# Foldable mini camera quadcopter

## Who needs it and why
Beginners and gift buyers want a camera quadcopter that lives in a pocket or a desk drawer and can be flown in a living room.

## What it must do
- Send a live forward view to a phone up to 25 m away
- Hover for 0.07 h (4.2 minutes) on a charge, rated 3.7 V and 7.6 W
- Lift at least 1.4 times its own weight with the battery half charged
- Fold and unfold by hand, stay put in both positions, and last 500 folds
- Be easy to spot after it comes down under furniture

## Size and mass
- Ready to fly, over the turning propellers: at most 110 x 110 mm, 33 mm high
- Folded: at most 60 x 60 mm over body and arms (propellers not counted)
- At most 30 g

## Handling loads
- A 10 N finger push sideways on the end of an arm, against the end of its travel, open or folded
- 20 N straight down on the top while it stands on the ground (hard landing)
- A 20 N fingertip from the left or right, low on the body

## Must fit
- Charges within 2 hours through a USB Micro-B socket, from the 5 V lead that we already pack
- The battery can be replaced, but only with a tool
- Propellers can be changed without a tool

## Environment
- Dry rooms and calm days outdoors, 5 to 35 °C

## Volume and cost
- 100,000 a year
- Works cost at most US$9, for a shelf price near US$30. The controller is costed separately.
- Processes and suppliers are open

The designer's answer:

**What has to be lifted**

I start from the mass, because rotors, battery and flight time all follow from it. I aim for 25 g, below the 30 g limit, so each rotor carries a little over 6 g in a hover.

US$9 rules out brushless motors with four three-phase controllers. A brushed coreless motor needs one transistor and a diode. I choose a bought 6 x 15 mm motor with a 0.8 mm shaft, 1.4 ohm, 50,000 rpm unloaded at 3.7 V. That speed means 0.71 mN·m per ampere. The drive is direct, with the motor's own bushes as bearings.

The 110 mm limit would allow 50 mm propellers, spaced 60 mm. But for the same thrust, torque grows with diameter, so 50 mm would need 50/42 = 1.19 times the motor current of 42 mm. A 36 mm propeller would need (42/36)² = 1.36 times the speed and eat the climbing reserve. I settle on 42 mm, with rotors 54 mm apart, which leaves 12 mm between discs.

I estimate a hover at 21,600 rpm and 0.29 mN·m, or 0.41 A per motor plus its idling current. With the video that makes about 2.1 A. At full power a half-charged cell sags to about 3.05 V and each motor takes 0.72 A. Its speed is then (3.05 - 0.72 x 1.4)/3.7 x 50,000, or about 27,500 rpm. Thrust goes with speed squared, so the reserve is (27.5/21.6)² = 1.6.

For 0.07 h the cell must give 0.07 x 2.1 = 0.147 Ah. A 180 mAh lithium polymer pouch, 6 x 20 x 25 mm, does that at 82 % discharge.

**Four arms round a 20 mm wide cell**

Arms that hinge downward would swing each motor pod on its side, with its lower half pointing under the body where the cell is. So the arms turn on upright pivots. Folding them in pairs toward each other is the usual choice. Each arm reaches 15 + 4.8 = 19.8 mm to the latch on its pod's far side, so a pair needs pivots more than 39.6 mm apart. It also needs left-hand and right-hand arms, and so more moulds. If all four fold clockwise like a pinwheel, each side of the body takes one pod, the pivots can stand on a 32.8 mm square, and one arm serves four times. That suits the cost target.

Three arms fold by 121°. The front left pod would run into the lens, so its stop comes at 110°, which leaves 0.7 mm.

Below the floor hangs a battery box. Between them lie the cell's 6 mm, two 0.5 mm foam pads and 0.6 mm for swelling. Above the floor stand the flight board and, on 2 mm foam tape, a separate video board with the WiFi processor. The faceted canopy, its top 24.7 mm above the ground, closes over them. It is orange, so that it can be found.

**A pivot that is also the body's screw**

I don't want pins as well as body screws. A 3.4 mm post on the chassis and a boss from the canopy meet inside a sleeve in the arm, and one 1.4 x 6 screw from below joins them. The sleeve is 6.4 mm long, with a 3.55 mm bore.

A 10 N push at 15 mm reaches a stop about 4 mm from the pivot as 10 x 15/4 = 38 N, and the pivot takes the other 28 N. On the sleeve that is 28/(3.4 x 6.4) = 1.3 MPa. At the open stop the beam bends by 10 x 11 = 110 N·mm. Even if the upper shell carried it alone, with about 11 mm³ of section modulus, the stress is 10 MPa.

To hold the arm at both ends I could clamp it by friction, but plastic relaxes and the grip fades. A ball and spring would add eight pieces. Instead a leaf is moulded into the beam's floor. Its tooth rides on the rim of the chassis' lobe and drops into a V notch at each end. The leaf is 6.65 mm long, 1.1 mm thick at the root and 0.6 mm at the tip, and is lifted 0.45 mm on the rim. Lifted 6.3 mm from its root, an even 1.1 mm leaf would be strained 1.5 x 1.1 x 0.45/6.3² = 1.9 %; the taper lowers that. I estimate that it lets go at 10 mN·m, or 0.67 N on the pod. A stalled motor gives at most 2.6 x 0.71 = 1.8 mN·m.

**Getting wires past a turning joint**

Each motor has two 0.5 mm leads. They turn below the can, rise in a duct on the pod's inner side, run along the beam and go round the sleeve. Then they turn down through a slot in the barrel's floor and run back in a ring groove in the lobe. Folding rolls this loop along by half the angle, so no edge drags the wire. The leads are soldered to the flight board, which saves four connectors but means that a new arm needs a soldering iron.

**Moulding thin walls without slides**

At 100,000 a year, and 400,000 arms, every plastic piece is injection moulded. Canopy, chassis and box are ABS with main walls of 1 to 1.1 mm, and their wall openings run out to the parting line. The arms are PA6, because beam walls of 0.7 mm must fill and the leaf and latch must spring. Each arm splits at z = 16 mm and snaps together with a loop over a lug, which saves a screw per pod. The loop and the crown's four windows lie open along the pull. Only the lens bezel, also PA6, needs slides, for the groove that grips the front wall. Propellers are PP and feet are soft TPE. Foam pads are die-cut, and the two FR4 circuit boards are etched and reflowed.

I buy the motors, cell, 0.3 megapixel camera with its flex, switch, sockets and screws.

**Building and opening it**

The motor goes up into the upper shell, where four ribs grip it. The lower shell, with its foot, latches on. The arms drop onto the chassis' posts. The leads are soldered while the boards are still loose, then the boards go in with two screws. The canopy follows with four screws from below. The cell is plugged in and its box held by two screws, set off centre so that it fits one way only. The propellers are pressed on last. To change the cell, the owner removes two screws and a plug, and peels the cell off its pad.

**Check against the brief**

- Ready to fly: met, 54 + 42 = 96 mm each way of the 110 allowed, and 29.4 mm high of 33.
- Folded: met, about 48 x 51 mm over body and arms, within 60 x 60. The rotors then stand only 28 to 31 mm apart, so the 42 mm blades must be turned by hand to pass each other, and they add to this size.
- Mass: 25 g estimated; to be weighed.
- Thrust: 1.6 times the weight estimated at half charge; to be tested.
- Hover of 0.07 h at 3.7 V and 7.6 W: to be tested. It uses 82 % of the cell, so an aged cell will fall short. That stays open: either a larger cell goes in, which needs a larger box, or the buyer agrees that the time counts for a new one, which I have yet to ask.
- Live view at 25 m: to be tested. The video board may reach some 75 °C standing in still air, despite five louvres; this must be measured in a 35 °C room and compared with the WiFi chip's rating.
- Folding by hand, holding at both ends and 500 folds: to be tested. Damp, relaxed nylon may halve the detent's hold, and the ends of the leaf's slit are strained most.
- 10 N on an arm: to be tested. Open, 38 N presses on the beam's 0.7 mm side wall; folded, the load enters the lower shell beside the leaf's slit, its weakest place. I must work out the stress at both before release.
- 20 N on top: to be tested. 5 N a foot bends the arm by 5 x 11 = 55 N·mm, about 17 MPa in the upper shell alone. The roof, the pivots and a landing on one foot are still open.
- 20 N on the body's side: not shown yet. The box bears on some 16 x 0.45 mm of rail, only 2.8 MPa, but its 1.1 mm wall bends in carrying the push up there, and the tipping box pulls on an ear and its screw. Those sums are still missing.
- Charging: the Micro-B socket is there. At 0.15 A the cell needs 180/150 = 1.2 h plus the tapering end; the 2 hours are to be tested.
- Battery only with a tool: met, two screws.
- Propellers without a tool: they pull off the shaft; the grip is to be tested.
- Easy to spot: orange canopy; to be tested with users.
- 5 to 35 °C, dry: to be tested. Nothing is sealed.
- US$9: not costed. One arm used four times, brushed motors, moulded detents, snap latches and moulds almost free of slides serve it.

One more weakness remains: a knock can push a motor 0.2 mm down onto its ledge. The hub then comes level with the crown's rim; with the latch's 0.1 mm of play it dips into the 4.2 mm hole, which clears it by 0.175 mm all round as drawn. The hub's run-out and the moulding tolerances have still to be set against that gap.

design.py (build123d, millimetres) builds the pieces and their assembly, and ends with product, the parts list, where each made piece names the folder of its shop programs. Part 1 of 2:

FILE: design.py
"""Folding mini camera quadcopter. The camera looks toward -y; the aircraft's left is +x."""
import math

from build123d import *


WALL = 1
ARM_WALL, SIDE_WALL = 0.9, 0.7
DRAFT = 1
ON_BASE = (Align.CENTER, Align.CENTER, Align.MIN)
HANGING = (Align.CENTER, Align.CENTER, Align.MAX)

# Layout. An arm's own x runs from its pivot to its rotor; it folds clockwise.
PIVOT = 16.4
ARM = 15
CORNERS = {"front left": -45, "rear left": 45, "rear right": 135, "front right": 225}
FOLD = 121
FOLD_AT_LENS = 110  # the front left arm stops 0.7 short of the lens
FOLDS = {name: FOLD_AT_LENS if name == "front left" else FOLD for name in CORNERS}
PIVOTS = [Rot(0, 0, angle) * Pos(PIVOT * math.sqrt(2), 0, 0) for angle in CORNERS.values()]

# Canopy: one eighth of the faceted roof is three planes through these points.
APEX = (0, 0, 24.7)
VALLEY = (8.4, 0, 22.6)
RIDGE = (8.7, 8.7, 22.9)
SHOULDER = (11.6, 6.9, 22.1)
RIDGE_END = (12.9, 12.9, 20)
NOTCH_ROOT = (12, 0, 18)
STAR_TIP = (17.65, 13.8)
SEAM_Z = 15.1
LEDGE_Z = 17
SIDE_X, FRONT_Y = 14.1, 15.75
SKIRT_TIP = (16.9, 13.8)
HOOD_W, HOOD_Y, HOOD_Z = 9.1, 16, 19.8
TAIL_W, TAIL_Z = 14, 19.5
LOUVRE_W, LOUVRE_NICK, LOUVRE_PITCH, LOUVRES = 1.3, 0.25, 2.3, 5
CAP_R, CAP_Z, CAP_TOP = 5.05, 19.2, 20.6
RING_W, GROOVE_Z = 0.75, 20
GEM_R, GEM_TOP_R, GEM_TOP = 3.95, 1.7, 22
FLANGE_R, FLANGE_Z, FLANGE_END = 6, 15.85, 4.6

# Pivot
BARREL_R, BARREL_BLEND = 4.05, 0.8
POCKET_R = 4.2
POST_D, POST_BORE, POST_TOP, SLEEVE_D = 3.4, 3.55, 14.2, 4.9  # the arm's sleeve keeps the leads off the posts
LOBE_R, LOBE_Z, LOBE_TOP = 4.95, 10.5, 12.6
WELL_R, WELL_W, WELL_Z = 2.9, 0.9, 11.4  # the leads' ring groove in the lobe
WELL_EXIT, WELL_RUN = 128, 4.5  # its branch runs off at a tangent, under the barrel's wall and into the body
LEAD_SLOT = (45, 190)  # the leads' loop rolls half the fold in this slot of the barrel's floor
LEAF_ROOT, LEAF_TIP, LEAF_W, LEAF_GAP = 10.1, 3.45, 2.9, 0.55  # the detent's leaf, in the floor of the beam
LEAF_ROOT_T, LEAF_TIP_T, LEAF_KNEE, LEAF_TIP_W = 1.1, 0.6, 5.8, 1.8  # it thins from root to knee, and narrows from there on
TOOTH_L, TOOTH_LAND, TOOTH_R, FLANK, LIFT = 0.7, 0.5, 0.3, 45, 0.45  # its tooth rises LIFT onto the lobe's rim
PRELOAD = 0.2  # in a notch the tooth is still lifted so far, and holds the arm flat against the cap

# Chassis
FLOOR_Z = 12.5
FLOOR_TOP = FLOOR_Z + WALL
CHIN_Z, PORT_CHIN_Z = 10.6, 11.4
LIP_AT, LIP_W, LIP_TOP = 4.3, 2.4, 15.8
LEAD_HATCH = ((-1.1, -8.2), (14.2, 7.6))  # centre and size
LAMPS = [(11.2, -5.8, 0), (-11.2, -5.8, 180), (8.6, 12.2, 90), (-8.6, 12.2, 90)]  # place and heading
CHARGE_LAMP, LAMP_WINDOW = (4.6, 12.9, 90), (2.2, 1.3)

# Battery box and cell
BOX_W, BOX_L, BOX_Z, BOX_R, BOX_WALL, BOX_PLAY = 22.6, 28.8, 3.8, 1.2, 1.1, 0.1
BOX_SCREWS, EAR_W, EAR_T = [(12.9, -2.4), (-12.9, -2.4)], 3.6, 1.3  # off centre, so that the box goes on one way only
RAIL_L, RAIL_W, RAIL_H = 21, 1, 0.9  # rails under the chassis take side loads off the box
VENT, VENT_Y, VENT_PITCH, VENTS = (14, 1.1), -11.1, 2.3, 2
CELL_W, CELL_L, CELL_T, TERRACE_L, TERRACE_T = 20, 25, 6, 3, 2.2  # it can swell a tenth before its upper pad meets the flat floor
CELL_Y = TERRACE_L / 2
CELL_PAD = (16, CELL_L - TERRACE_L, 0.5)  # one holds the pouch, and one keeps the sockets off it
CELL_Z = BOX_Z + BOX_WALL + CELL_PAD[2]

# Arm
BEAM_W, BEAM_Z, SPLIT_Z, BEAM_TOP = 5.4, 12.7, 16, CAP_Z
SWING_W = BEAM_W + 0.06
POD_R, POD_END_R, POD_TOP = 3.9, 3.8, 24.2
POD_WAIST_Z, POD_NOSE_R, POD_Z = 8, 2.85, 3.2
WINDOW_Z, WINDOW_W, WINDOW_ANGLES = 20.1, 2.7, (40, 135, 225, 320)
CROWN_HOLE, CROWN_RING_R, CROWN_RING_H = 4.2, 2.5, 0.2  # the hole is wider than the hub, which comes down level with its rim when the motor lands on the ledge
LUG_W, LUG_R, LUG_TOP, LATCH_PLAY, CATCH = 2.8, 4.25, 17.45, 0.1, 0.3
LOOP_W, LOOP_R, LOOP_T, LOOP_Z, LOOP_KNEE, LOOP_TOP = 5.2, 4.8, 0.62, 14, 14.8, 18.6
LOOP_GAP = LUG_W + 2 * LATCH_PLAY  # between its legs
NOTCH_Z, NOTCH_ANGLE = LOOP_KNEE, 40  # behind the loop the pod's rim steps down, so that the loop's legs can spring
DUCT_W, DUCT_R, DUCT_Z = 3, 4.9, 5.9
TAB_AT, TAB, TAB_L = 7, (0.7, 0.8), 1  # two tabs line up the halves
FOOT_R, STEM_D = 2, 2.4

# Coreless motor 6 x 15
MOTOR_D, MOTOR_L, SHAFT_D, SHAFT_OUT, NOSE_D = 6, 15, 0.8, 4.5, 2.2
MOTOR_TOP = POD_WAIST_Z + MOTOR_L
SEAT_R = MOTOR_D / 2 + 0.03
RIB_R, RIB_CRUSH, RIB_Z = 0.4, 0.1, 19  # four crush ribs grip the can
LEDGE_PLAY = 0.2  # under the can, so that the latch always closes

# Propeller: radius, leading edge, trailing edge, height of the mean line, its slope, thickness
HUB_D, HUB_Z, HUB_H, HUB_BORE = 3.85, 24.6, 4.8, 0.75
BLADE = [(1, 1.0, -1.3, 2.5, 0.84, 0.9), (2.6, 1.7, -2.2, 2.5, 0.62, 0.85), (4.5, 2.5, -2.8, 2.45, 0.46, 0.8),
         (8.4, 3.4, -3.5, 2.4, 0.33, 0.8), (12.3, 3.9, -3.8, 2.35, 0.27, 0.8), (15.7, 3.85, -3.6, 2.4, 0.23, 0.75),
         (18.4, 3.1, -2.85, 2.45, 0.2, 0.7), (20, 2.05, -1.95, 2.5, 0.19, 0.7), (20.7, 1.2, -1.15, 2.52, 0.18, 0.62),
         (21, 0.4, -0.4, 2.53, 0.18, 0.55)]
CAMBER, BLADE_EDGE = 0.012, 0.5  # the blades' middles are as thick as PP needs to fill
BLADE_PHASE = {"front left": 86, "rear left": 94, "rear right": 88, "front right": 89}

# Camera
LENS_Z = 15.5
BEZEL_FLANGE_D, BEZEL_FLANGE_T, BEZEL_D, BEZEL_L, MOUTH_D = 8.2, 0.6, 5.7, 2.1, 4.8
NECK_D, NECK_L, GLUE_GAP = 5.6, WALL + 0.1, 0.06
EARS, CHEEK_L = (6.9, 2 * (LENS_Z - FLOOR_TOP)), 1.2  # they stand on the chassis' floor and hold the sensor square
LENS_D, GLASS_D, PUPIL_D, LENS_L, SENSOR_W, SENSOR_T = 4.2, 3.8, 1.6, 4, 5.5, 1.8
BEZEL_Y = -HOOD_Y
SENSOR_Y = BEZEL_Y + NECK_L + WALL
FLEX_WAYS, FLEX_PITCH, FLEX_T = 18, 0.5, 0.15
FLEX_W = (FLEX_WAYS + 1) * FLEX_PITCH

# Boards and what stands on them
BOARD_T = 0.8
FLIGHT_Z = 15
FLIGHT_TOP = FLIGHT_Z + BOARD_T
FLIGHT_OUTLINE = [(-11.1, -11.6), (9.7, -11.6), (14.2, -11.4), (14.7, -10.6), (14.7, -8.6), (12.5, -6.8), (12.5, 9.8), (9.7, 13.6), (7.8, 14.5),
                  (-7.8, 14.5), (-9.7, 13.6), (-11.3, 11.4), (-14.2, 11.4), (-14.7, 10.6), (-14.7, 8.6), (-12.5, 6.8), (-12.5, -10.2)]
BOARD_SCREWS = [(12.8, -9.2), (-12.8, 9.2)]  # beside the battery box, and clear of the video board
TAPE = (6.5, 3, 2)
TAPES = [(1.8, -7.4), (-2.2, 7.4)]
BAROMETER, BAROMETER_FOAM = (3.9, 3.1), (4, 4, 1.5)
VIDEO_W, VIDEO_Y, VIDEO_CORNER = 19, 0.5, 2.1
VIDEO_Z = FLIGHT_TOP + TAPE[2]
VIDEO_TOP = VIDEO_Z + BOARD_T
USB_AT, USB = (-2.4, 12), (7.5, 5, 2.45)  # USB Micro-B receptacle
SWITCH_AT, SWITCH, LEVER_W, LEVER_L, THROW = (2.4, 12.6), (6.7, 2.6, 1.4), 1.3, 2.3, 1.5
SOCKET_AT, SOCKET, PLUG, SOCKET_PITCH = (2.4, -8), (5.6, 6.6, 2.4), (4.6, 5, 1.9), 2.2
FLEX_SOCKET_AT, FLEX_SOCKET = (0, -6.9), (FLEX_W + 1.5, 3, 1)
LEAD_D, LEAD_HOLE, LEAD_BEND, CELL_LEAD_D = 0.5, 0.6, 1.6, 0.9
MOTOR_PADS = [(-9.6, 0.65), (-9.6, -0.65)]  # from the pivot, in the open arm's directions
LINK_X, LINK_YS = (10.4, 7.2), (3.2, 4.4, 5.6, 6.8)

# Thread-forming screws 1.4
SCREW_D, HEAD_D, HEAD_H, PILOT_D, CLEAR_D = 1.4, 2.7, 1.16, 1.1, 1.6
BODY_SCREW_L, BOARD_SCREW_L, BOX_SCREW_L, BOSS_D = 6, 4, 4, 3
BOSS_Z = FLIGHT_TOP - BOARD_SCREW_L - 0.5  # the floor of the board screws' blind holes
HEAD_SEAT_Z = 11.7


def polar(radius, angle):
    return radius * math.cos(math.radians(angle)), radius * math.sin(math.radians(angle))


def drafted(sketch, z0, z1, angle=DRAFT):
    """The sketch drawn from height z0 to z1, narrowing toward z1."""
    with BuildPart() as prism:
        extrude(Pos(0, 0, z0) * sketch, amount=z1 - z0, dir=(0, 0, 1))
        if angle:
            sides = [face for face in prism.faces() if abs(face.normal_at().Z) < 0.5]
            draft(sides, Plane.XY.offset(z0), math.copysign(angle, z1 - z0))
    return prism.part


def disc(radius, at=(0, 0)):
    with BuildSketch() as sketch:
        with Locations(at):
            Circle(radius)
    return sketch.sketch


def oblong(x0, x1, y0, y1):
    with BuildSketch() as sketch:
        with Locations((x0, y0)):
            Rectangle(x1 - x0, y1 - y0, align=Align.MIN)
    return sketch.sketch


def sector(inner, outer, start, end):
    with BuildSketch() as sketch:
        with BuildLine():
            rim = CenterArc((0, 0), outer, start, end - start)
            hub = CenterArc((0, 0), inner, start, end - start)
            Line(rim @ 0, hub @ 0)
            Line(rim @ 1, hub @ 1)
        make_face()
    return Sketch([face if face.normal_at().Z > 0 else -face for face in sketch.faces()])


def swing(fold=FOLD, reach=8):
    """What an arm's beam passes over near its pivot."""
    half = SWING_W / 2
    folded = [Vector(x, -half).rotate(Axis.Z, -fold) for x in (reach, 0)]
    with BuildSketch() as sketch:
        Polygon((0, half), *[(p.X, p.Y) for p in folded[::-1]], polar(2 * reach, -fold / 2), (reach, half), align=None)
    return sketch.sketch


def body_plan(corners, inset):
    """An outline of the body, with a relief at each pivot for the folded beam."""
    with BuildSketch() as plan:
        Polygon(*corners, align=None)
        with Locations(*[pivot * Rot(0, 0, -FOLD) for pivot in PIVOTS]):
            add(oblong(-BARREL_R, ARM, -SWING_W / 2, SWING_W / 2), mode=Mode.SUBTRACT)
        if inset:
            offset(amount=-inset, kind=Kind.INTERSECTION)
    return plan.sketch


def star_plan(inset=0):
    quarter = [NOTCH_ROOT[:2], STAR_TIP, STAR_TIP[::-1]]
    turned = [Vector(p).rotate(Axis.Z, angle) for angle in (0, 90, 180, 270) for p in quarter]
    return body_plan([(p.X, p.Y) for p in turned], inset)


def skirt_plan(inset=0):
    far, near = SKIRT_TIP
    half = [(SIDE_X, 0), (far, near), (near, far), (TAIL_W / 2, FRONT_Y), (-near, FRONT_Y), (-far, near)]
    return body_plan(half + [(-x, -y) for x, y in half], inset)


def hood_plan(inset=0):
    return oblong(-HOOD_W / 2 + inset, HOOD_W / 2 - inset, -HOOD_Y + inset, -VALLEY[0])


def tail_plan(inset=0):
    return oblong(-TAIL_W / 2 + inset, TAIL_W / 2 - inset, VALLEY[0], FRONT_Y - inset)


def wrap_plan(radius):
    """The shoulder that wraps the anticlockwise side of a barrel."""
    with BuildSketch() as plan:
        Circle(radius)
        add(oblong(-radius, FLANGE_END, BEAM_W / 2, radius + 1), mode=Mode.INTERSECT)
    return plan.sketch


def faceted_roof(inset=0):
    """All that lies under the canopy's 24 facets."""
    with BuildPart() as roof:
        with BuildSketch(Plane.XY.offset(FLOOR_Z)):
            Polygon((0, 0), (19, 0), (19, 19), align=None)
        extrude(amount=APEX[2] - FLOOR_Z + 1)
        for a, b, c in ((SHOULDER, RIDGE, APEX), (SHOULDER, RIDGE_END, RIDGE), (SHOULDER, VALLEY, NOTCH_ROOT)):
            up = (Vector(b) - Vector(a)).cross(Vector(c) - Vector(a))
            split(bisect_by=Plane(a, z_dir=up).offset(-inset), keep=Keep.BOTTOM)
        for normal in ((1, -1, 0), (1, 0, 0), (0, 1, 0)):
            mirror(about=Plane((0, 0, 0), z_dir=normal))
    return roof.part


def canopy_form(inset=0):
    """Roof, skirt, camera hood and switch hood as one body; with an inset, the room under them."""
    with BuildPart() as form:
        add(drafted(star_plan(inset), SEAM_Z, APEX[2] + 1))
        add(faceted_roof(inset), mode=Mode.INTERSECT)
        add(drafted(skirt_plan(inset), SEAM_Z, LEDGE_Z - inset))
        add(drafted(hood_plan(inset), SEAM_Z, HOOD_Z - inset))
        add(drafted(tail_plan(inset), SEAM_Z, TAIL_Z - inset))
    return form.part


def lens_notch(way):
    """The bezel's seat in the front wall, open downward (-1) or upward (1)."""
    radius = NECK_D / 2 + GLUE_GAP
    with BuildPart() as notch:
        with BuildSketch(Plane.XZ.offset(HOOD_Y + 0.5)):
            with Locations((0, LENS_Z)):
                Circle(radius)
            with Locations((0, LENS_Z + way)):
                Rectangle(2 * radius, 2)
        extrude(amount=-WALL - 0.9)
    return notch.part


def lever_notch():
    """The power switch's way through the canopy's rear wall."""
    half = (LEVER_W + THROW) / 2 + 0.3
    return drafted(oblong(SWITCH_AT[0] - half, SWITCH_AT[0] + half, SWITCH_AT[1], FRONT_Y + 1), SEAM_Z, FLIGHT_TOP + SWITCH[2], 0)


def louvres():
    """Slots in the rear hood's top let the boards' warm air out. They start at the roof's V, and run out over the edge as shallow grooves."""
    with BuildPart() as slots:
        for k in range(LOUVRES):
            x = (k - (LOUVRES - 1) / 2) * LOUVRE_PITCH
            start = NOTCH_ROOT[0] - 0.7 + 0.4 * abs(x)
            for end, depth in ((FRONT_Y - WALL - 0.05, WALL), (FRONT_Y + 1, LOUVRE_NICK)):
                add(drafted(oblong(x - LOUVRE_W / 2, x + LOUVRE_W / 2, start, end), TAIL_Z + 1, TAIL_Z - depth))
    return slots.part


def lead_way(z0, z1):
    """Both shells' walls stop short of the motor leads where these rise into the body."""
    return drafted(sector(3, CAP_R + 0.4, 150, 190), z0, z1, 0)


def flange():
    """The rim at the foot of a cap's wall, with its rounded edge."""
    with BuildPart() as rim:
        add(drafted(disc(FLANGE_R), SEAM_Z, FLANGE_Z, 0))
        fillet(rim.edges().group_by(Axis.Z)[-1], 0.2)
        add(drafted(wrap_plan(FLANGE_R + 1), SEAM_Z, FLANGE_Z, 0), mode=Mode.INTERSECT)
    return rim.part


def canopy_post():
    """It comes down inside the arm's sleeve and takes the screw."""
    with BuildPart() as post:
        add(drafted(disc(POST_D / 2 + 0.02), CAP_Z + 1.1, POST_TOP, 0.6))
        chamfer(post.edges().group_by(Axis.Z)[0], 0.25)
        with Locations((0, 0, POST_TOP)):
            Cone(PILOT_D / 2 + 0.2, PILOT_D / 2, 0.3, align=ON_BASE, mode=Mode.SUBTRACT)
            Cylinder(PILOT_D / 2, HEAD_SEAT_Z + BODY_SCREW_L + 0.8 - POST_TOP, align=ON_BASE, mode=Mode.SUBTRACT)
    return post.part


def pivot_cap():
    """A ringed cap with its eight-sided gem, and the wall below it."""
    lean = math.tan(math.radians(DRAFT)) * (CAP_TOP - SEAM_Z)
    with BuildPart() as cap:
        with BuildSketch(Plane.XZ) as section:
            Polygon((0, SEAM_Z), (CAP_R, SEAM_Z), (CAP_R - lean, CAP_TOP), (CAP_R - lean - RING_W, CAP_TOP),
                    (CAP_R - lean - RING_W - 0.1, GROOVE_Z), (0, GROOVE_Z), align=None)
            fillet(section.vertices().group_by(Axis.Y)[-1], 0.3)
        revolve(axis=Axis.Z)
        for radius, z in ((GEM_R, GROOVE_Z), (GEM_TOP_R, GEM_TOP)):
            with BuildSketch(Plane.XY.offset(z)):
                RegularPolygon(radius, 8)
        loft(ruled=True)
    return cap.part


def make_canopy():
    with BuildPart() as canopy:
        add(canopy_form())
        with Locations(*PIVOTS):
            add(flange())
        add(canopy_form(WALL), mode=Mode.SUBTRACT)
        with Locations(*PIVOTS):
            add(pivot_cap())
            add(drafted(disc(POCKET_R + 0.03), SEAM_Z, CAP_Z, 0.6), mode=Mode.SUBTRACT)
            add(drafted(swing(), SEAM_Z, CAP_Z, 0.6), mode=Mode.SUBTRACT)
            add(lead_way(SEAM_Z, SPLIT_Z), mode=Mode.SUBTRACT)
            with Locations((0, 0, CAP_Z)):  # the gem is cored out round the boss
                Cone(3.1, POST_D / 2 + 0.3, 1.1, align=ON_BASE, mode=Mode.SUBTRACT)
            add(canopy_post())
        add(louvres(), mode=Mode.SUBTRACT)
        add(lens_notch(-1), mode=Mode.SUBTRACT)
        add(lever_notch(), mode=Mode.SUBTRACT)
    return canopy.part


def usb_notch():
    """The charge socket's way through the chassis' rear wall."""
    half = USB[0] / 2 + 0.2
    return drafted(oblong(USB_AT[0] - half, USB_AT[0] + half, USB_AT[1] - 2.6, FRONT_Y + 1), SEAM_Z, FLIGHT_Z - USB[2] - 0.15, 0)


def lamp_windows():
    """A notch in the chassis' wall before each lamp; they are also the air's way in."""
    width, height = LAMP_WINDOW
    with BuildPart() as windows:
        with Locations(*[Pos(x, y) * Rot(0, 0, heading) for x, y, heading in (*LAMPS, CHARGE_LAMP)]):
            add(drafted(oblong(0, 5, -width / 2, width / 2), SEAM_Z, SEAM_Z - height))
    return windows.part


def well_branch(width):
    """The leads' way from the ring groove to the body, in plan."""
    with BuildSketch() as plan:
        with Locations(Rot(0, 0, WELL_EXIT) * Pos(WELL_R, WELL_RUN / 2)):
            SlotCenterToCenter(WELL_RUN, width, rotation=90)
    return plan.sketch


def pivot_post():
    """The hollow post that the arm is set on."""
    with BuildPart() as post:
        add(drafted(disc(POST_D / 2), LOBE_TOP, POST_TOP))
        chamfer(post.edges().group_by(Axis.Z)[-1], 0.2)
    return post.part


def wedge(start, length, tip, top, land=TOOTH_LAND):
    """The detent's tooth, or its notch, along x."""
    spread = (top - tip) / math.tan(math.radians(FLANK))
    with BuildPart() as prism:
        with BuildSketch(Plane.YZ.offset(start)) as section:
            Polygon((-land / 2, tip), (land / 2, tip), (land / 2 + spread, top), (-land / 2 - spread, top), align=None)
            fillet(section.vertices().group_by(Axis.Y)[0], TOOTH_R)
        extrude(amount=length)
    return prism.part


def detent_notch():
    """The tooth sits on both its flanks, and clears its floor."""
    below = 0.1
    return wedge(WELL_R, LOBE_R, LOBE_TOP - LIFT + PRELOAD - below, LOBE_TOP, TOOTH_LAND - 2 * below / math.tan(math.radians(FLANK)))


def box_plan(inset=0):
    with BuildSketch() as plan:
        RectangleRounded(BOX_W - 2 * inset, BOX_L - 2 * inset, BOX_R - 0.7 * inset)
    return plan.sketch


def ear_plan(x, y, play=0):
    with BuildSketch() as plan:
        with Locations((x - math.copysign(EAR_W / 2, x), y)):
            SlotCenterToCenter(EAR_W, EAR_W + 2 * play)
    return plan.sketch


def chassis_underside():
    """What hangs under the floor round the battery box: its rails, the board screws' bosses and the covers of the leads' ways."""
    edge = BOX_W / 2 + BOX_PLAY
    with BuildPart() as boss:
        add(drafted(disc(BOSS_D / 2), FLOOR_Z, BOSS_Z - 0.7))
        fillet(boss.edges().group_by(Axis.Z)[0], 0.8)
    with BuildPart() as cover:
        add(drafted(well_branch(WELL_W + 1.8), FLOOR_Z, LOBE_Z))
    with BuildPart() as underside:
        with BuildSketch(Plane.XZ):  # each rail leads the box in
            Polygon((edge, FLOOR_Z), (edge, FLOOR_Z - RAIL_H / 2), (edge + 0.4, FLOOR_Z - RAIL_H), (edge + RAIL_W, FLOOR_Z - RAIL_H),
                    (edge + RAIL_W, FLOOR_Z), align=None)
            mirror(about=Plane.YZ)
        extrude(amount=RAIL_L / 2, both=True)
        for at in BOX_SCREWS:  # a tapered gap in it leads the box's ear in
            add(drafted(ear_plan(*at, 3.5 * BOX_PLAY), FLOOR_Z - RAIL_H, FLOOR_Z, 15), mode=Mode.SUBTRACT)
        with Locations(*BOARD_SCREWS):
            add(boss.part)
        with Locations(*PIVOTS):
            add(cover.part)
        add(drafted(box_plan(-BOX_PLAY), FLOOR_Z, LOBE_Z, -DRAFT), mode=Mode.SUBTRACT)
    return underside.part


def make_chassis():
    chin_back = BOX_L / 2 + BOX_PLAY
    hatch_at, hatch = LEAD_HATCH
    with BuildPart() as chassis:
        add(drafted(skirt_plan(), SEAM_Z, FLOOR_Z))
        add(drafted(oblong(-HOOD_W / 2, HOOD_W / 2, -HOOD_Y, -chin_back), SEAM_Z, CHIN_Z))
        add(drafted(oblong(USB_AT[0] - 4.8, USB_AT[0] + 4.8, chin_back, FRONT_Y - 0.1), FLOOR_TOP, PORT_CHIN_Z))
        with Locations(*PIVOTS):
            add(drafted(wrap_plan(FLANGE_R - 0.1), SEAM_Z, FLOOR_Z))
            add(drafted(disc(LOBE_R), SEAM_Z, LOBE_TOP))
        add(drafted(skirt_plan(WALL), SEAM_Z, FLOOR_TOP), mode=Mode.SUBTRACT)
        add(drafted(hood_plan(WALL), SEAM_Z, FLOOR_TOP), mode=Mode.SUBTRACT)
        with Locations(*PIVOTS):
            add(drafted(swing(), SEAM_Z, FLOOR_Z, 0.6), mode=Mode.SUBTRACT)
            add(lead_way(FLOOR_TOP, SEAM_Z), mode=Mode.SUBTRACT)
        with Locations(PIVOTS[0] * Rot(0, 0, -FOLD_AT_LENS)):  # this arm's earlier stop
            add(drafted(oblong(3, 5.6, -SWING_W / 2 - 1.5, -SWING_W / 2), SEAM_Z, FLOOR_Z, 0))
        add(chassis_underside())
        with Locations(*PIVOTS):
            add(drafted(disc(LOBE_R - 0.05), LOBE_TOP, LOBE_Z))
            add(drafted(disc(POCKET_R + 0.03), SEAM_Z, LOBE_TOP, 0.6), mode=Mode.SUBTRACT)
            add(drafted(disc(WELL_R + WELL_W / 2) - disc(WELL_R - WELL_W / 2), LOBE_TOP, WELL_Z, 0), mode=Mode.SUBTRACT)
            add(drafted(well_branch(WELL_W - 0.05), FLOOR_TOP, WELL_Z, 0), mode=Mode.SUBTRACT)
            add(pivot_post())
            with Locations((0, 0, LOBE_Z)):
                Cylinder(HEAD_D / 2 + 0.15, HEAD_SEAT_Z - LOBE_Z, align=ON_BASE, mode=Mode.SUBTRACT)
                Cylinder(CLEAR_D / 2, POST_TOP - LOBE_Z, align=ON_BASE, mode=Mode.SUBTRACT)
        with Locations(*[pivot * Rot(0, 0, -angle) for pivot, fold in zip(PIVOTS, FOLDS.values()) for angle in (0, fold)]):
            add(detent_notch(), mode=Mode.SUBTRACT)
        for side in (-1, 1):  # seats for the flight board, with lips that locate the canopy
            with Locations(Pos(0, LIP_AT) * Rot(0, 0, 90 - 90 * side)):
                add(drafted(oblong(11.9, 14.2, -LIP_W / 2, LIP_W / 2), FLOOR_TOP, FLIGHT_Z, 0))
                add(drafted(oblong(12.7, 13.6, -LIP_W / 2, LIP_W / 2), FLIGHT_Z, LIP_TOP, 4))
        for x, y in BOARD_SCREWS + BOX_SCREWS:
            add(drafted(disc(BOSS_D / 2, (x, y)), FLOOR_TOP, FLIGHT_Z))
        with Locations(*[(x, y, FLIGHT_Z) for x, y in BOARD_SCREWS]):
            Cylinder(PILOT_D / 2, FLIGHT_Z - BOSS_Z, align=HANGING, mode=Mode.SUBTRACT)
            Cone(PILOT_D / 2, PILOT_D / 2 + 0.2, 0.3, align=HANGING, mode=Mode.SUBTRACT)
        with Locations(*[(x, y, FLOOR_Z) for x, y in BOX_SCREWS]):
            Cylinder(PILOT_D / 2, FLIGHT_Z - FLOOR_Z, align=ON_BASE, mode=Mode.SUBTRACT)
            Cone(PILOT_D / 2 + 0.2, PILOT_D / 2, 0.3, align=ON_BASE, mode=Mode.SUBTRACT)
        with BuildSketch(Plane.XY.offset(FLOOR_Z)):  # for the cell's plug and the camera
            with Locations(hatch_at):
                RectangleRounded(*hatch, 1)
            add(oblong(-NECK_D / 2 - GLUE_GAP, NECK_D / 2 + GLUE_GAP, -HOOD_Y + WALL, hatch_at[1]))
        extrude(amount=WALL, mode=Mode.SUBTRACT)
        add(lens_notch(1), mode=Mode.SUBTRACT)
        add(usb_notch(), mode=Mode.SUBTRACT)
        add(lamp_windows(), mode=Mode.SUBTRACT)
    return chassis.part


def box_form(inset=0):
    with BuildPart() as form:
        add(drafted(box_plan(inset), FLOOR_Z, BOX_Z + inset))
        fillet(form.edges().group_by(Axis.Z)[0], 0.8 - inset / 2)
    return form.part


def make_battery_box():
    with BuildPart() as box:
        add(box_form())
        for at in BOX_SCREWS:
            add(drafted(ear_plan(*at), FLOOR_Z, FLOOR_Z - EAR_T))
        add(box_form(BOX_WALL), mode=Mode.SUBTRACT)
        with Locations(*[(x, y, FLOOR_Z) for x, y in BOX_SCREWS]):
            Cylinder(CLEAR_D / 2, EAR_T, align=HANGING, mode=Mode.SUBTRACT)
        add(usb_notch(), mode=Mode.SUBTRACT)
        with BuildSketch(Plane.XY.offset(BOX_Z)):  # vents for the cell and the barometer
            with Locations((0, VENT_Y)):
                with GridLocations(0, VENT_PITCH, 1, VENTS):
                    SlotOverall(*VENT)
        extrude(amount=BOX_WALL, mode=Mode.SUBTRACT)
    return box.part


def beam_plan(inset, length):
    """Barrel and beam, blended where they meet."""
    with BuildSketch() as plan:
        Circle(BARREL_R - inset)
        add(oblong(0, length, inset - BEAM_W / 2, BEAM_W / 2 - inset))
        fillet(plan.vertices().filter_by_position(Axis.X, 1, BARREL_R - 0.1), BARREL_BLEND + inset)
    return plan.sketch


def beam_room(z):
    return drafted(beam_plan(SIDE_WALL, ARM - POD_R + 0.2), SPLIT_Z, z)


def beam_shell(z):
    """Barrel and beam of one half of an arm, from the split to its outer face at z."""
    with BuildPart() as shell:
        add(drafted(beam_plan(0, ARM), SPLIT_Z, z))
        add(beam_room(z - math.copysign(ARM_WALL, z - SPLIT_Z)), mode=Mode.SUBTRACT)
    return shell.part


def latch_lug():
    """It is round like the loop that springs over it, and stands on the tongue that fills the lower pod's notch."""
    with BuildPart() as lug:
        with BuildSketch(Plane.XZ):
            Polygon((3.3, SPLIT_Z), (POD_R, SPLIT_Z), (LUG_R, LUG_TOP - 0.3), (LUG_R, LUG_TOP), (3.3, LUG_TOP), align=None)
        revolve(axis=Axis.Z)
        add(drafted(oblong(0, LOOP_R, -LUG_W / 2, LUG_W / 2), SPLIT_Z, LUG_TOP, 0), mode=Mode.INTERSECT)
        add(drafted(sector(SEAT_R + 0.22, POD_R, 1 - NOTCH_ANGLE, NOTCH_ANGLE - 1), SPLIT_Z, NOTCH_Z + LATCH_PLAY, 0))
    return lug.part


def make_arm_upper():
    roof, inside = BEAM_TOP - ARM_WALL, BEAM_W / 2 - SIDE_WALL
    with BuildPart() as windows:
        with BuildSketch(Plane.YZ.offset(2)) as window:
            Polygon((-WINDOW_W / 2, WINDOW_Z), (WINDOW_W / 2, WINDOW_Z), (WINDOW_W / 2 + 0.15, POD_TOP + 1),
                    (-WINDOW_W / 2 - 0.15, POD_TOP + 1), align=None)
            fillet(window.vertices().group_by(Axis.Y)[0], 0.5)
        extrude(amount=3)
        Cylinder(SEAT_R, POD_TOP + 2, align=ON_BASE, mode=Mode.SUBTRACT)
    with BuildPart() as pod:
        with BuildSketch(Plane.XZ) as section:
            Polygon((0, SPLIT_Z), (POD_R, SPLIT_Z), (POD_END_R, POD_TOP), (0, POD_TOP), align=None)
            fillet(section.vertices().group_by(Axis.Y)[-1].sort_by(Axis.X)[-1], 0.25)
        revolve(axis=Axis.Z)
        with Locations((0, 0, POD_TOP)):
            Cone(CROWN_RING_R, CROWN_RING_R - CROWN_RING_H, CROWN_RING_H, align=ON_BASE)
        with Locations(*[Rot(0, 0, angle) for angle in WINDOW_ANGLES]):
            add(windows.part, mode=Mode.SUBTRACT)
        add(latch_lug())
    with BuildPart() as bore:  # led in below
        with BuildSketch(Plane.XZ):
            Polygon((0, SPLIT_Z), (SEAT_R + 0.22, SPLIT_Z), (SEAT_R + 0.05, SPLIT_Z + 0.3), (SEAT_R, WINDOW_Z), (SEAT_R, MOTOR_TOP),
                    (CROWN_HOLE / 2, MOTOR_TOP), (CROWN_HOLE / 2, HUB_Z), (0, HUB_Z), align=None)
        revolve(axis=Axis.Z)
    with BuildPart() as rib:
        with Locations((MOTOR_D / 2 - RIB_CRUSH + RIB_R, 0, RIB_Z)):
            Cylinder(RIB_R, MOTOR_TOP - RIB_Z, align=ON_BASE)
            Cone(RIB_R / 3, RIB_R, 1.5, align=HANGING)
    with BuildPart() as tab:
        add(drafted(oblong(TAB_AT, TAB_AT + TAB[0], inside - TAB[1], inside + 0.2), roof, SPLIT_Z, 0))
        add(drafted(oblong(TAB_AT, TAB_AT + TAB[0], inside - TAB[1], inside - 0.08), SPLIT_Z, SPLIT_Z - TAB_L, 3))
        mirror(about=Plane.XZ)
    with BuildPart() as upper:
        add(beam_shell(BEAM_TOP))
        with Locations((0, 0, roof)):  # it slips over the lower shell's sleeve
            Cylinder(SLEEVE_D / 2, ARM_WALL, align=ON_BASE, mode=Mode.SUBTRACT)
            Cone(SLEEVE_D / 2 + 0.3, SLEEVE_D / 2, 0.3, align=ON_BASE, mode=Mode.SUBTRACT)
        with Locations((ARM, 0)):
            add(pod.part)
            add(bore.part, mode=Mode.SUBTRACT)
            with PolarLocations(0, 4):
                add(rib.part)
        add(tab.part)
    return upper.part


def latch_loop():
    """Two legs that stand off the pod, and a bar whose inner edge catches over the lug."""
    bar_z, leg_r = LUG_TOP + LATCH_PLAY, LOOP_R - LOOP_T
    with BuildPart() as collar:
        with BuildSketch(Plane.XZ) as section:
            Polygon((3.5, LOOP_Z), (POD_R - 0.05, LOOP_Z), (LOOP_R, LOOP_KNEE), (LOOP_R, LOOP_TOP), (leg_r, LOOP_TOP), (leg_r, NOTCH_Z),
                    (3.5, NOTCH_Z), align=None)
            fillet(section.vertices().filter_by_position(Axis.X, leg_r - 0.01, leg_r + 0.01).sort_by(Axis.Y)[0], 0.25)
            fillet(section.vertices().group_by(Axis.X)[-1], 0.25)
        revolve(axis=Axis.Z)
    with BuildPart() as catch:
        with BuildSketch(Plane.XZ):
            Polygon((LUG_R - CATCH, bar_z), (leg_r + 0.1, bar_z), (leg_r + 0.1, LOOP_TOP - 0.1), (LUG_R - CATCH, bar_z + 0.4), align=None)
        revolve(axis=Axis.Z)
        add(drafted(oblong(0, LOOP_R, -LOOP_GAP / 2, LOOP_GAP / 2), bar_z, LOOP_TOP, 0), mode=Mode.INTERSECT)
    with BuildPart() as loop:
        with BuildSketch(Plane.YZ) as face:
            add(oblong(-LOOP_W / 2, LOOP_W / 2, LOOP_Z - 1, LOOP_TOP))
            fillet(face.vertices().group_by(Axis.Y)[-1], 0.9)
            add(oblong(-LOOP_GAP / 2, LOOP_GAP / 2, LOOP_Z - 1, bar_z), mode=Mode.SUBTRACT)
        extrude(amount=LOOP_R + 1)
        add(collar.part, mode=Mode.INTERSECT)
        add(catch.part)
    return loop.part


def pivot_sleeve():
    """The arm's bearing, in one piece from floor to roof."""
    return drafted(disc(SLEEVE_D / 2), BEAM_Z, BEAM_TOP - 0.1, 0.5)


def leaf_plan(gap=0):
    """The detent's leaf; with a gap, its opening, beside whose narrow end the floor backs the walls at the stops."""
    side = [(LEAF_TIP - gap, LEAF_TIP_W / 2 + gap), (LEAF_KNEE, LEAF_W / 2 + gap), (LEAF_ROOT, LEAF_W / 2 + gap)]
    with BuildSketch() as plan:
        Polygon(*[(x, -y) for x, y in side], *side[::-1], align=None)
        if gap:
            fillet(plan.vertices().group_by(Axis.X)[0], gap)
    return plan.sketch


def make_arm_lower():
    floor, ledge, inside = BEAM_Z + ARM_WALL, POD_WAIST_Z - LEDGE_PLAY, BEAM_W / 2 - SIDE_WALL
    with BuildPart() as pod:
        with BuildSketch(Plane.XZ) as section:
            Polygon((0, POD_Z), (POD_NOSE_R, POD_Z), (POD_END_R, POD_WAIST_Z), (POD_R, SPLIT_Z), (0, SPLIT_Z), align=None)
            fillet(section.vertices().group_by(Axis.Y)[0].sort_by(Axis.X)[-1], 0.9)
        revolve(axis=Axis.Z)
        add(drafted(sector(2, LOOP_R, -NOTCH_ANGLE, NOTCH_ANGLE), SPLIT_Z, NOTCH_Z, 0), mode=Mode.SUBTRACT)
        add(latch_loop())
    with BuildPart() as duct:
        add(drafted(oblong(-DUCT_R, -2, -DUCT_W / 2, DUCT_W / 2), BEAM_Z, DUCT_Z))
        fillet(duct.faces().sort_by(Axis.X)[0].edges().sort_by(Axis.Z)[:3], 0.6)
    with BuildPart() as bore:  # in a knock the motor lands on the ledge; its leads turn below it
        with BuildSketch(Plane.XZ):
            Polygon((0, POD_Z), (STEM_D / 2, POD_Z), (STEM_D / 2, POD_Z + ARM_WALL), (2.1, POD_Z + ARM_WALL), (2.6, ledge),
                    (SEAT_R, ledge), (SEAT_R + 0.07, SPLIT_Z - 0.3), (SEAT_R + 0.22, SPLIT_Z), (0, SPLIT_Z), align=None)
        revolve(axis=Axis.Z)
    with BuildPart() as groove:
        add(drafted(oblong(ARM_WALL - DUCT_R - 0.1, 0, -0.7, 0.7), SPLIT_Z, DUCT_Z + 0.6, 0.6))
        fillet(groove.edges().group_by(Axis.Z)[0].sort_by(Axis.X)[0], 1.3)
    with BuildPart() as leaf:  # it tapers, so that it bends evenly
        with BuildSketch(Plane.XZ):
            Polygon((LEAF_TIP, BEAM_Z), (ARM - 3, BEAM_Z), (ARM - 3, BEAM_Z + LEAF_ROOT_T), (LEAF_ROOT, BEAM_Z + LEAF_ROOT_T),
                    (LEAF_KNEE, BEAM_Z + LEAF_TIP_T), (LEAF_TIP, BEAM_Z + LEAF_TIP_T), align=None)
        extrude(amount=inside + 0.1, both=True)
        add(beam_room(BEAM_Z), mode=Mode.INTERSECT)
    with BuildSketch() as slit:
        add(leaf_plan(LEAF_GAP))
        add(leaf_plan(), mode=Mode.SUBTRACT)
        fillet(slit.vertices().group_by(Axis.X)[-1], 0.25)
    with BuildPart() as openings:
        add(drafted(slit.sketch, BEAM_Z, SPLIT_Z, 0))
        add(drafted(sector(2, BARREL_R, *LEAD_SLOT), BEAM_Z, floor, 0))
        add(beam_room(BEAM_Z), mode=Mode.INTERSECT)
    with BuildPart() as lower:
        add(beam_shell(BEAM_Z))
        add(drafted(leaf_plan(), BEAM_Z, floor, 0), mode=Mode.SUBTRACT)
        add(leaf.part)
        add(openings.part, mode=Mode.SUBTRACT)
        add(wedge(LEAF_TIP, TOOTH_L, LOBE_TOP - LIFT, BEAM_Z))
        add(pivot_sleeve())
        with Locations((0, 0, BEAM_Z)):
            Cylinder(POST_BORE / 2, BEAM_TOP - BEAM_Z, align=ON_BASE, mode=Mode.SUBTRACT)
            Cone(POST_BORE / 2 + 0.2, POST_BORE / 2, 0.2, align=ON_BASE, mode=Mode.SUBTRACT)
        with Locations((ARM, 0)):
            add(pod.part)
            add(duct.part)
            add(bore.part, mode=Mode.SUBTRACT)
            add(groove.part, mode=Mode.SUBTRACT)
    return lower.part


def make_foot():
    neck = POD_Z + ARM_WALL
    with BuildPart() as foot:
        with BuildSketch(Plane.XZ):
            with BuildLine():
                RadiusArc((0, 0), (FOOT_R, FOOT_R), -FOOT_R)
                Polyline((FOOT_R, FOOT_R), (FOOT_R, POD_Z), (STEM_D / 2, POD_Z), (STEM_D / 2, neck), (STEM_D / 2 + 0.35, neck),  # barb
                         (STEM_D / 2 + 0.35, neck + 0.2), (STEM_D / 2 - 0.3, neck + 1.2), (0, neck + 1.2), (0, 0))
            make_face()
        revolve(axis=Axis.Z)
    return foot.part


def mean_line(row, across):
    return row[3] + row[4] * across - CAMBER * across ** 2


def blade_section(row, hand):
    radius, lead, trail, _, slope, thick = row
    lean = math.hypot(1, slope) / 2
    steps = [(trail + (lead - trail) * t, lean * (BLADE_EDGE + (thick - BLADE_EDGE) * full))
             for t, full in ((0, 0), (0.25, 0.8), (0.55, 1), (0.8, 0.85), (1, 0))]
    with BuildSketch(Plane.YZ.offset(radius)) as section:
        with BuildLine():
            back = Spline([(hand * w, mean_line(row, w) + half) for w, half in steps])
            face = Spline([(hand * w, mean_line(row, w) - half) for w, half in steps])
            Line(back @ 0, face @ 0)
            Line(back @ 1, face @ 1)
        make_face()
    return section.sketch


def propeller(hand):
    """hand: 1 lifts when it turns anticlockwise from above, -1 clockwise."""
    with BuildPart() as blade:
        loft([blade_section(row, hand) for row in BLADE])
    with BuildPart() as prop:
        Cylinder(HUB_D / 2, HUB_H, align=ON_BASE)
        fillet(prop.edges().group_by(Axis.Z)[-1], 0.9)
        with PolarLocations(0, 2):
            add(blade.part)
        with BuildSketch():  # six flats crush on the 0.8 shaft
            RegularPolygon(HUB_BORE / 2, 6, major_radius=False)
        extrude(amount=MOTOR_TOP + SHAFT_OUT - HUB_Z, mode=Mode.SUBTRACT)
        Cone(HUB_BORE / 2 + 0.3, HUB_BORE / 2 - 0.1, 0.4, align=ON_BASE, mode=Mode.SUBTRACT)
    return prop.part


def make_propeller_ccw():
    return propeller(1)


def make_propeller_cw():
    return propeller(-1)


def make_lens_bezel():
    back = -NECK_L - WALL
    with BuildPart() as bezel:
        Cylinder(BEZEL_FLANGE_D / 2, BEZEL_FLANGE_T, align=ON_BASE)
        with Locations((0, 0, BEZEL_FLANGE_T)):
            Cone(BEZEL_D / 2 + 0.2, BEZEL_D / 2, BEZEL_L - BEZEL_FLANGE_T, align=ON_BASE)
        fillet(bezel.edges().group_by(Axis.Z)[-1], 0.2)
        Cylinder(NECK_D / 2, -back, align=HANGING)
        with Locations((0, 0, -NECK_L)):
            Box(*EARS, WALL + CHEEK_L, align=HANGING)
        Cylinder(LENS_D / 2 + GLUE_GAP, 10, mode=Mode.SUBTRACT)
        with Locations((0, 0, back)):
            Box(SENSOR_W + 0.1, EARS[1], CHEEK_L, align=HANGING, mode=Mode.SUBTRACT)
            Cone(LENS_D / 2 + 0.25, LENS_D / 2 + GLUE_GAP, 0.3, align=ON_BASE, mode=Mode.SUBTRACT)
        with Locations((0, 0, BEZEL_L)):
            Cylinder(MOUTH_D / 2, 0.2, align=HANGING, mode=Mode.SUBTRACT)
    return bezel.part


def make_camera():
    with BuildPart() as camera:
        Box(SENSOR_W, SENSOR_W, SENSOR_T, align=HANGING)
        Cylinder(LENS_D / 2, LENS_L, align=ON_BASE)
        with Locations((0, 0, LENS_L)):
            Cylinder(GLASS_D / 2, 0.6, align=HANGING, mode=Mode.SUBTRACT)
    return camera.part


def make_camera_lens():
    with BuildPart() as lens:
        with BuildSketch(Plane.XZ):
            with BuildLine():
                Polyline((0, 0.6), (0, 0), (GLASS_D / 2, 0), (GLASS_D / 2, 0.5), (PUPIL_D / 2 + 0.4, 0.5), (PUPIL_D / 2, 0.3))
                RadiusArc((PUPIL_D / 2, 0.3), (0, 0.6), -1.2)
            make_face()
        revolve(axis=Axis.Z)
    return lens.part


def make_camera_flex():
    y, z = SENSOR_Y + SENSOR_T + FLEX_T / 2, VIDEO_TOP + FLEX_SOCKET[2] / 2
    with BuildPart() as flex:
        with BuildSketch(Plane.YZ):
            with BuildLine():
                FilletPolyline((y, LENS_Z - SENSOR_W / 2), (y, 17.3), (VIDEO_Y - VIDEO_W / 2 - 0.2, z), (FLEX_SOCKET_AT[1] + 0.5, z), radius=1)
            trace(line_width=FLEX_T)
        extrude(amount=FLEX_W / 2, both=True)
        with BuildSketch(Plane.XY.offset(FLOOR_Z)):  # it widens from the sensor to the socket
            Polygon((0, y - 1), (SENSOR_W / 2, y - 1), (SENSOR_W / 2, y + 0.5), (FLEX_W / 2, y + 2.5), (FLEX_W / 2, 0), (0, 0), align=None)
            mirror(about=Plane.YZ)
        extrude(amount=10, mode=Mode.INTERSECT)
    return flex.part


def make_flex_socket():
    with BuildPart() as socket:
        Box(*FLEX_SOCKET, align=ON_BASE)
        with Locations((0, -0.5, FLEX_SOCKET[2] / 2)):
            Box(FLEX_W + 0.1, FLEX_SOCKET[1] - 1, FLEX_T - 0.02, mode=Mode.SUBTRACT)
    return socket.part

def motor_pads():
    """The two wire holes of each motor on the flight board."""
    return [[tuple((pivot * Pos(*pad)).position)[:2] for pad in MOTOR_PADS] for pivot in PIVOTS]


def make_flight_board():
    with BuildPart() as board:
        with BuildSketch():
            Polygon(*FLIGHT_OUTLINE, align=None)
            with Locations(*BOARD_SCREWS):
                Circle(CLEAR_D / 2, mode=Mode.SUBTRACT)
            with Locations(*sum(motor_pads(), []), *[(LINK_X[0], y) for y in LINK_YS]):
                Circle(LEAD_HOLE / 2, mode=Mode.SUBTRACT)
        extrude(amount=BOARD_T)
    return board.part


def video_outline():
    far, near = VIDEO_W / 2, VIDEO_W / 2 - VIDEO_CORNER
    half = [(far, -near), (far, near), (near, far), (-near, far)]
    return [(side * x, VIDEO_Y + side * y) for side in (1, -1) for x, y in half]


def make_video_board():
    with BuildPart() as board:
        with BuildSketch():
            Polygon(*video_outline(), align=None)
            with Locations(*[(LINK_X[1], y) for y in LINK_YS]):
                Circle(LEAD_HOLE / 2, mode=Mode.SUBTRACT)
        extrude(amount=BOARD_T)
    return board.part


def make_usb_socket():
    """USB Micro-B: 6.9 x 1.85 inside, with its tongue; the mouth is toward +y."""
    width, depth, height = USB
    mouth = Plane.XZ.offset(-3.4)
    with BuildPart() as socket:
        with BuildSketch(mouth):
            Polygon((-width / 2, -height), (width / 2, -height), (width / 2, -0.9), (2.85, 0), (-2.85, 0), (-width / 2, -0.9), align=None)
        extrude(amount=depth)
        with BuildSketch(mouth):
            Polygon((-3.45, -2.15), (3.45, -2.15), (3.45, -1.05), (2.7, -0.3), (-2.7, -0.3), (-3.45, -1.05), align=None)
        extrude(amount=3.5, mode=Mode.SUBTRACT)
        with Locations((0, 1.2, -1.55)):
            Box(5, 2.8, 0.6)
    return socket.part


def make_switch_body():
    with BuildPart() as body:
        with Locations((0, 0.3, 0)):
            Box(*SWITCH, align=ON_BASE)
        with Locations((0, 1.1, SWITCH[2] / 2)):
            Box(LEVER_W + THROW, 1, 0.86, mode=Mode.SUBTRACT)
    return body.part


def make_switch_lever():
    with BuildPart() as lever:
        with Locations((THROW / 2, 0.65, SWITCH[2] / 2)):
            Box(LEVER_W, LEVER_L + 0.95, 0.8, align=(Align.CENTER, Align.MIN, Align.CENTER))
    return lever.part


def make_battery_socket():
    with BuildPart() as socket:
        Box(*SOCKET, align=HANGING)
        with Locations(((PLUG[0] - SOCKET[0]) / 2, 0, PLUG[2] - SOCKET[2])):
            Box(PLUG[0], PLUG[1] - 0.04, PLUG[2], align=HANGING, mode=Mode.SUBTRACT)
        with Locations((0.6, PLUG[1] / 2, PLUG[2] - SOCKET[2])):  # keyway
            Box(0.9, 0.7, PLUG[2], align=HANGING, mode=Mode.SUBTRACT)
    return socket.part


def make_battery_plug():
    with BuildPart() as plug:
        with Locations(((PLUG[0] - SOCKET[0]) / 2, 0, PLUG[2] - SOCKET[2])):
            Box(*PLUG, align=HANGING)
        with Locations((0.6, PLUG[1] / 2, PLUG[2] - SOCKET[2])):
            Box(0.8, 0.6, PLUG[2], align=HANGING)
    return plug.part


def make_cell():
    with BuildPart() as cell:
        Box(CELL_W, CELL_L - TERRACE_L, CELL_T, align=ON_BASE)
        fillet(cell.edges().filter_by(Axis.Y), 1.8)
        with Locations((0, -CELL_L / 2, 0)):  # the protection board lies on the sealed terrace
            Box(CELL_W - 3, TERRACE_L, TERRACE_T, align=ON_BASE)
    return cell.part


def foam_pad(length, width, thickness):
    with BuildPart() as pad:
        with BuildSketch():
            RectangleRounded(length, width, 0.5)
        extrude(amount=thickness)
    return pad.part


def make_cell_pad():
    return foam_pad(*CELL_PAD)


def make_tape_pad():
    return foam_pad(*TAPE)


def make_barometer_foam():
    return foam_pad(*BAROMETER_FOAM)


def make_motor_can():
    with BuildPart() as can:
        Cylinder(MOTOR_D / 2, MOTOR_L, align=HANGING)
        fillet(can.edges().group_by(Axis.Z)[-1], 0.3)
        Cylinder(NOSE_D / 2, 0.5, align=ON_BASE)
        with Locations((0, 0, -MOTOR_L)):
            Cylinder(MOTOR_D / 2 - 0.5, 0.8, mode=Mode.SUBTRACT)  # the brush cap lies 0.4 inside the rim
        with Locations((0, 0, 0.5)):
            Hole(SHAFT_D / 2 + 0.03, MOTOR_L - 1.5)
    return can.part


def make_motor_shaft():
    with BuildPart() as shaft:
        with Locations((0, 0, SHAFT_OUT)):
            Cylinder(SHAFT_D / 2, SHAFT_OUT + MOTOR_L - 3, align=HANGING)
        chamfer(shaft.edges().group_by(Axis.Z)[-1], 0.1)
    return shaft.part


def tapping_screw(length):
    with BuildPart() as screw:
        with BuildSketch(Plane.XZ):
            Polygon((0, -length), (0.15, -length), (SCREW_D / 2, 0.8 * SCREW_D - length), (SCREW_D / 2, 0), (HEAD_D / 2, 0),
                    (HEAD_D / 2, 0.67), (0.95, HEAD_H), (0, HEAD_H), align=None)
        revolve(axis=Axis.Z)
        with Locations((0, 0, HEAD_H)):
            for size in ((1.5, 0.35), (0.35, 1.5)):
                Box(*size, 0.6, align=HANGING, mode=Mode.SUBTRACT)
    return screw.part


def make_body_screw():
    return tapping_screw(BODY_SCREW_L)


def make_board_screw():
    return tapping_screw(BOARD_SCREW_L)


def make_box_screw():
    return tapping_screw(BOX_SCREW_L)


def wire(corners, bend=LEAD_BEND):
    """Points and directions along a lead that rounds each of its corners."""
    corners = [Vector(c) for c in corners]
    ways = [(b - a).normalized() for a, b in zip(corners, corners[1:])]
    points = [(corners[0], ways[0])]
    for corner, before, after in zip(corners[1:], ways, ways[1:]):
        half = math.radians(before.get_angle(after)) / 2
        setback, middle = bend * math.tan(half), corner + (after - before).normalized() * bend * (1 / math.cos(half) - 1)
        for point, way in ((corner - before * setback, before), (middle, (before + after).normalized()), (corner + after * setback, after)):
            if (point - points[-1][0]).length > 0.2:
                points.append((point, way))
    if (corners[-1] - points[-1][0]).length > 0.2:
        points.append((corners[-1], ways[-1]))
    return points


def cable(points, finish, d=LEAD_D, arm=None, on_arm=0):
    return {"d": d, "finish": finish, "through": [[arm if k < on_arm else "body", [round(v, 3) for v in point], [round(v, 3) for v in way]]
                                                  for k, (point, way) in enumerate(points)]}


def round_sleeve(along, z, ahead, up=0):
    """A point and its direction in the ring between sleeve and barrel, so far along it anticlockwise from the beam."""
    angle = math.degrees(along / WELL_R)
    return Vector(*polar(WELL_R, angle), z), Vector(*polar(ahead, angle + 90), up)


def motor_lead(name, pivot, side, finish):
    """From the brush cap up the duct, along the beam's roof and round the sleeve, down in a half loop, back along the lobe's groove, and up to the board.
    The arm's fold rolls the loop on round the sleeve by half its angle: the lead neither slides nor changes its bend."""
    y, apart, duct, brush, turn_z = 0.3 * side, 0.55 * (side > 0), ARM - 3.55, ARM - 0.3, POD_WAIST_Z + 0.4 - LEAD_BEND
    high, low, knee, over = BEAM_TOP - ARM_WALL - 0.35 - apart, WELL_Z + 0.3 + apart, 14.9, FLIGHT_TOP + 2.2
    radius, enter, leave = (high - low) / 2, -math.radians(45) * WELL_R, math.radians(WELL_EXIT - 360) * WELL_R
    branch = Rot(0, 0, WELL_EXIT) * Pos(WELL_R, 0)
    rise, pad = tuple((branch * Pos(0, WELL_RUN + 0.05 - apart)).position)[:2], MOTOR_PADS[side < 0]
    in_beam = wire([(brush, y, POD_WAIST_Z + 0.4), (brush, y, turn_z), (duct, y, turn_z), (duct, y, knee), (duct + knee - high, y, high),
                    (WELL_R * math.sqrt(2), 0, high), round_sleeve(enter, high, -1)[0]])
    upper_run = [round_sleeve(enter + (leave - enter) * k / 6, high, -1) for k in range(1, 6)]
    loop = [round_sleeve(leave - across, low + radius + up, -up / radius, -across / radius) for up, across in (polar(radius, 30 * k) for k in range(7))]
    in_body = wire([loop[-1][0], (*rise, low), (*rise, 14.5), (pad[0] + 2.8, pad[1], over), (*pad, over), (*pad, FLIGHT_Z + 0.2)])[1:]
    placed = [((pivot * Pos(point)).position, way.rotate(Axis.Z, CORNERS[name])) for point, way in in_beam + upper_run + loop + in_body]
    return cable(placed, finish, arm=f"{name} arm", on_arm=len(in_beam + upper_run) + 4)


if __name__ == "__main__":
    arm_upper, arm_lower, foot = make_arm_upper(), make_arm_lower(), make_foot()
    can, shaft, ccw, cw = make_motor_can(), make_motor_shaft(), make_propeller_ccw(), make_propeller_cw()
    body_screw, board_screw, box_screw = make_body_screw(), make_board_screw(), make_box_screw()
    tape, cell_pad = make_tape_pad(), make_cell_pad()
    motors = [pivot * Pos(ARM, 0, MOTOR_TOP) for pivot in PIVOTS]
    hubs = [pivot * Pos(ARM, 0, HUB_Z) * Rot(0, 0, phase) for pivot, phase in zip(PIVOTS, BLADE_PHASE.values())]
    forward = Rot(90, 0, 0)
    assembly = Compound(children=[
        make_chassis(),  # Chassis-1
        make_canopy(),  # Canopy-1
        make_battery_box(),  # Battery box-1
        *[pivot * arm_upper for pivot in PIVOTS],  # Arm upper
        *[pivot * arm_lower for pivot in PIVOTS],  # Arm lower
        *[pivot * Pos(ARM, 0, 0) * foot for pivot in PIVOTS],  # Foot
        *[place * can for place in motors],  # Motor can
        *[place * shaft for place in motors],  # Motor shaft
        *[place * ccw for place in hubs[0::2]],  # Propeller CCW
        *[place * cw for place in hubs[1::2]],  # Propeller CW
        Pos(0, BEZEL_Y, LENS_Z) * forward * make_lens_bezel(),  # Lens bezel-1
        Pos(0, SENSOR_Y, LENS_Z) * forward * make_camera(),  # Camera-1
        Pos(0, SENSOR_Y - LENS_L + 0.6, LENS_Z) * forward * make_camera_lens(),  # Camera lens-1
        make_camera_flex(),  # Camera flex-1
        Pos(0, 0, FLIGHT_Z) * make_flight_board(),  # Flight board-1
        Pos(*USB_AT, FLIGHT_Z) * make_usb_socket(),  # USB socket-1
        Pos(*SWITCH_AT, FLIGHT_TOP) * make_switch_body(),  # Switch body-1
        Pos(*SWITCH_AT, FLIGHT_TOP) * make_switch_lever(),  # Switch lever-1
        Pos(*SOCKET_AT, FLIGHT_Z) * make_battery_socket(),  # Battery socket-1
        Pos(*SOCKET_AT, FLIGHT_Z) * make_battery_plug(),  # Battery plug-1
        Pos(0, 0, VIDEO_Z) * make_video_board(),  # Video board-1
        Pos(*FLEX_SOCKET_AT, VIDEO_TOP) * make_flex_socket(),  # Flex socket-1
        *[Pos(*at, FLIGHT_TOP) * tape for at in TAPES],  # Tape pad
        Pos(*BAROMETER, VIDEO_Z - BAROMETER_FOAM[2]) * make_barometer_foam(),  # Barometer foam-1
        Pos(0, CELL_Y, CELL_Z) * make_cell(),  # Cell-1
        *[Pos(0, CELL_Y, z) * cell_pad for z in (BOX_Z + BOX_WALL, CELL_Z + CELL_T)],  # Cell pad
        *[pivot * Pos(0, 0, HEAD_SEAT_Z) * Rot(180, 0, 0) * body_screw for pivot in PIVOTS],  # Body screw
        *[Pos(*at, FLIGHT_TOP) * board_screw for at in BOARD_SCREWS],  # Board screw
        *[Pos(*at, FLOOR_Z - EAR_T) * Rot(180, 0, 0) * box_screw for at in BOX_SCREWS],  # Box screw
    ])

    MOTOR = "coreless motor 6 x 15, shaft 0.8, 3.7 V, 50000 rpm, 1.4 ohm"
    CAMERA = f"camera module 0.3 megapixel with JPEG encoder, 8-bit parallel, 2.8 V, fixed lens, with {FLEX_WAYS}-way flex"
    SLIDE_SWITCH = "slide switch SPDT, surface mount, 6.7 x 2.6, 1.5 mm travel, side lever, 6 V 0.3 A"
    UP, DOWN = [0, 0, 1], [0, 0, -1]
    arms = list(enumerate(CORNERS, 1))
    props = {1: "Propeller CCW-1", 2: "Propeller CW-1", 3: "Propeller CCW-2", 4: "Propeller CW-2"}
    lead_colours = {1: ("white pvc", "black pvc"), 0: ("red pvc", "blue pvc")}
    plug_x, plug_z = SOCKET_AT[0] - SOCKET[0] / 2, FLIGHT_Z - SOCKET[2] + PLUG[2] / 2
    terrace_y, terrace_z = CELL_Y - CELL_L / 2, CELL_Z + TERRACE_T + CELL_LEAD_D / 2

    product = {
        "name": "Folding mini camera quadcopter",
        "yearly": 100000,
        "pieces": {
            "Canopy": {"folder": "canopy", "material": "ABS", "finish": "#f0571f plastic"},
            "Chassis": {"folder": "chassis", "material": "ABS", "finish": "#2c2c31 plastic"},
            "Battery box": {"folder": "battery_box", "material": "ABS", "finish": "#2c2c31 plastic"},
            # Arms and bezel are nylon: their walls are thinner than ABS fills
            "Arm upper": {"folder": "arm_upper", "material": "PA6", "finish": "#2c2c31 plastic"},
            "Arm lower": {"folder": "arm_lower", "material": "PA6", "finish": "#2c2c31 plastic"},
            "Foot": {"folder": "foot", "material": "TPE", "finish": "#2c2c31 plastic"},
            "Propeller CCW": {"folder": "propeller_ccw", "material": "PP", "finish": "#404146 plastic"},
            "Propeller CW": {"folder": "propeller_cw", "material": "PP", "finish": "#404146 plastic"},
            "Lens bezel": {"folder": "lens_bezel", "material": "PA6", "finish": "#1c1c20 plastic"},
            "Flight board": {"folder": "flight_board", "material": "FR4", "finish": "green"},
            "Video board": {"folder": "video_board", "material": "FR4", "finish": "green"},
            "Tape pad": {"folder": "tape_pad", "material": "foam", "finish": "white foam"},
            "Barometer foam": {"folder": "barometer_foam", "material": "foam", "finish": "black foam"},
            "Cell pad": {"folder": "cell_pad", "material": "foam", "finish": "black foam"},
            "Motor can": {"bought": MOTOR, "material": "steel, nickel plated", "finish": "nickel", "grams": 1.6},
            "Motor shaft": {"bought": MOTOR, "material": "stainless steel", "finish": "steel", "grams": 0.09},
            "Camera": {"bought": CAMERA, "material": "plastic", "finish": "black plastic", "grams": 0.15},
            "Camera lens": {"bought": CAMERA, "material": "glass", "finish": "#6b6a45 plastic", "grams": 0.01},
            "Camera flex": {"bought": CAMERA, "material": "polyimide", "finish": "#c47a1c plastic", "grams": 0.02, "flexible": True},
            "Flex socket": {"bought": f"FPC socket, {FLEX_WAYS} ways at 0.5 mm, 1 mm high", "material": "plastic", "finish": "white plastic", "grams": 0.06},
            "USB socket": {"bought": "USB Micro-B socket, surface mount, 5 V 1.8 A", "material": "stainless steel", "finish": "steel", "grams": 0.25},
            "Switch body": {"bought": SLIDE_SWITCH, "material": "steel", "finish": "steel", "grams": 0.07},
            "Switch lever": {"bought": SLIDE_SWITCH, "material": "plastic", "finish": "black plastic", "grams": 0.01},
            "Battery socket": {"bought": "wire-to-board socket, 2 pins at 2.2 mm, keyed, 8 A", "material": "plastic", "finish": "black plastic", "grams": 0.1},
            "Battery plug": {"bought": "wire-to-board plug, 2 pins at 2.2 mm, keyed, 8 A", "material": "plastic", "finish": "white plastic", "grams": 0.08},
            "Cell": {"bought": "lithium polymer pouch cell 602025, 3.7 V, 180 mAh, 25 C (45 C in bursts), with protection board that cuts off by its own thermistor",
                     "material": "foil pouch, lithium polymer", "finish": "silver foil", "grams": 5.7},
            "Body screw": {"bought": f"TAPPING {SCREW_D}x{BODY_SCREW_L}"},
            "Board screw": {"bought": f"TAPPING {SCREW_D}x{BOARD_SCREW_L}"},
            "Box screw": {"bought": f"TAPPING {SCREW_D}x{BOX_SCREW_L}"},
        },
        "bodies": {
            "body": ["Chassis-1"],
            **{f"{name} arm": [f"Arm upper-{k}", f"Arm lower-{k}", f"Foot-{k}", f"Motor can-{k}"] for k, name in arms},
            **{f"{name} rotor": [f"Motor shaft-{k}", props[k]] for k, name in arms},
            "switch": ["Switch lever-1"],
        },
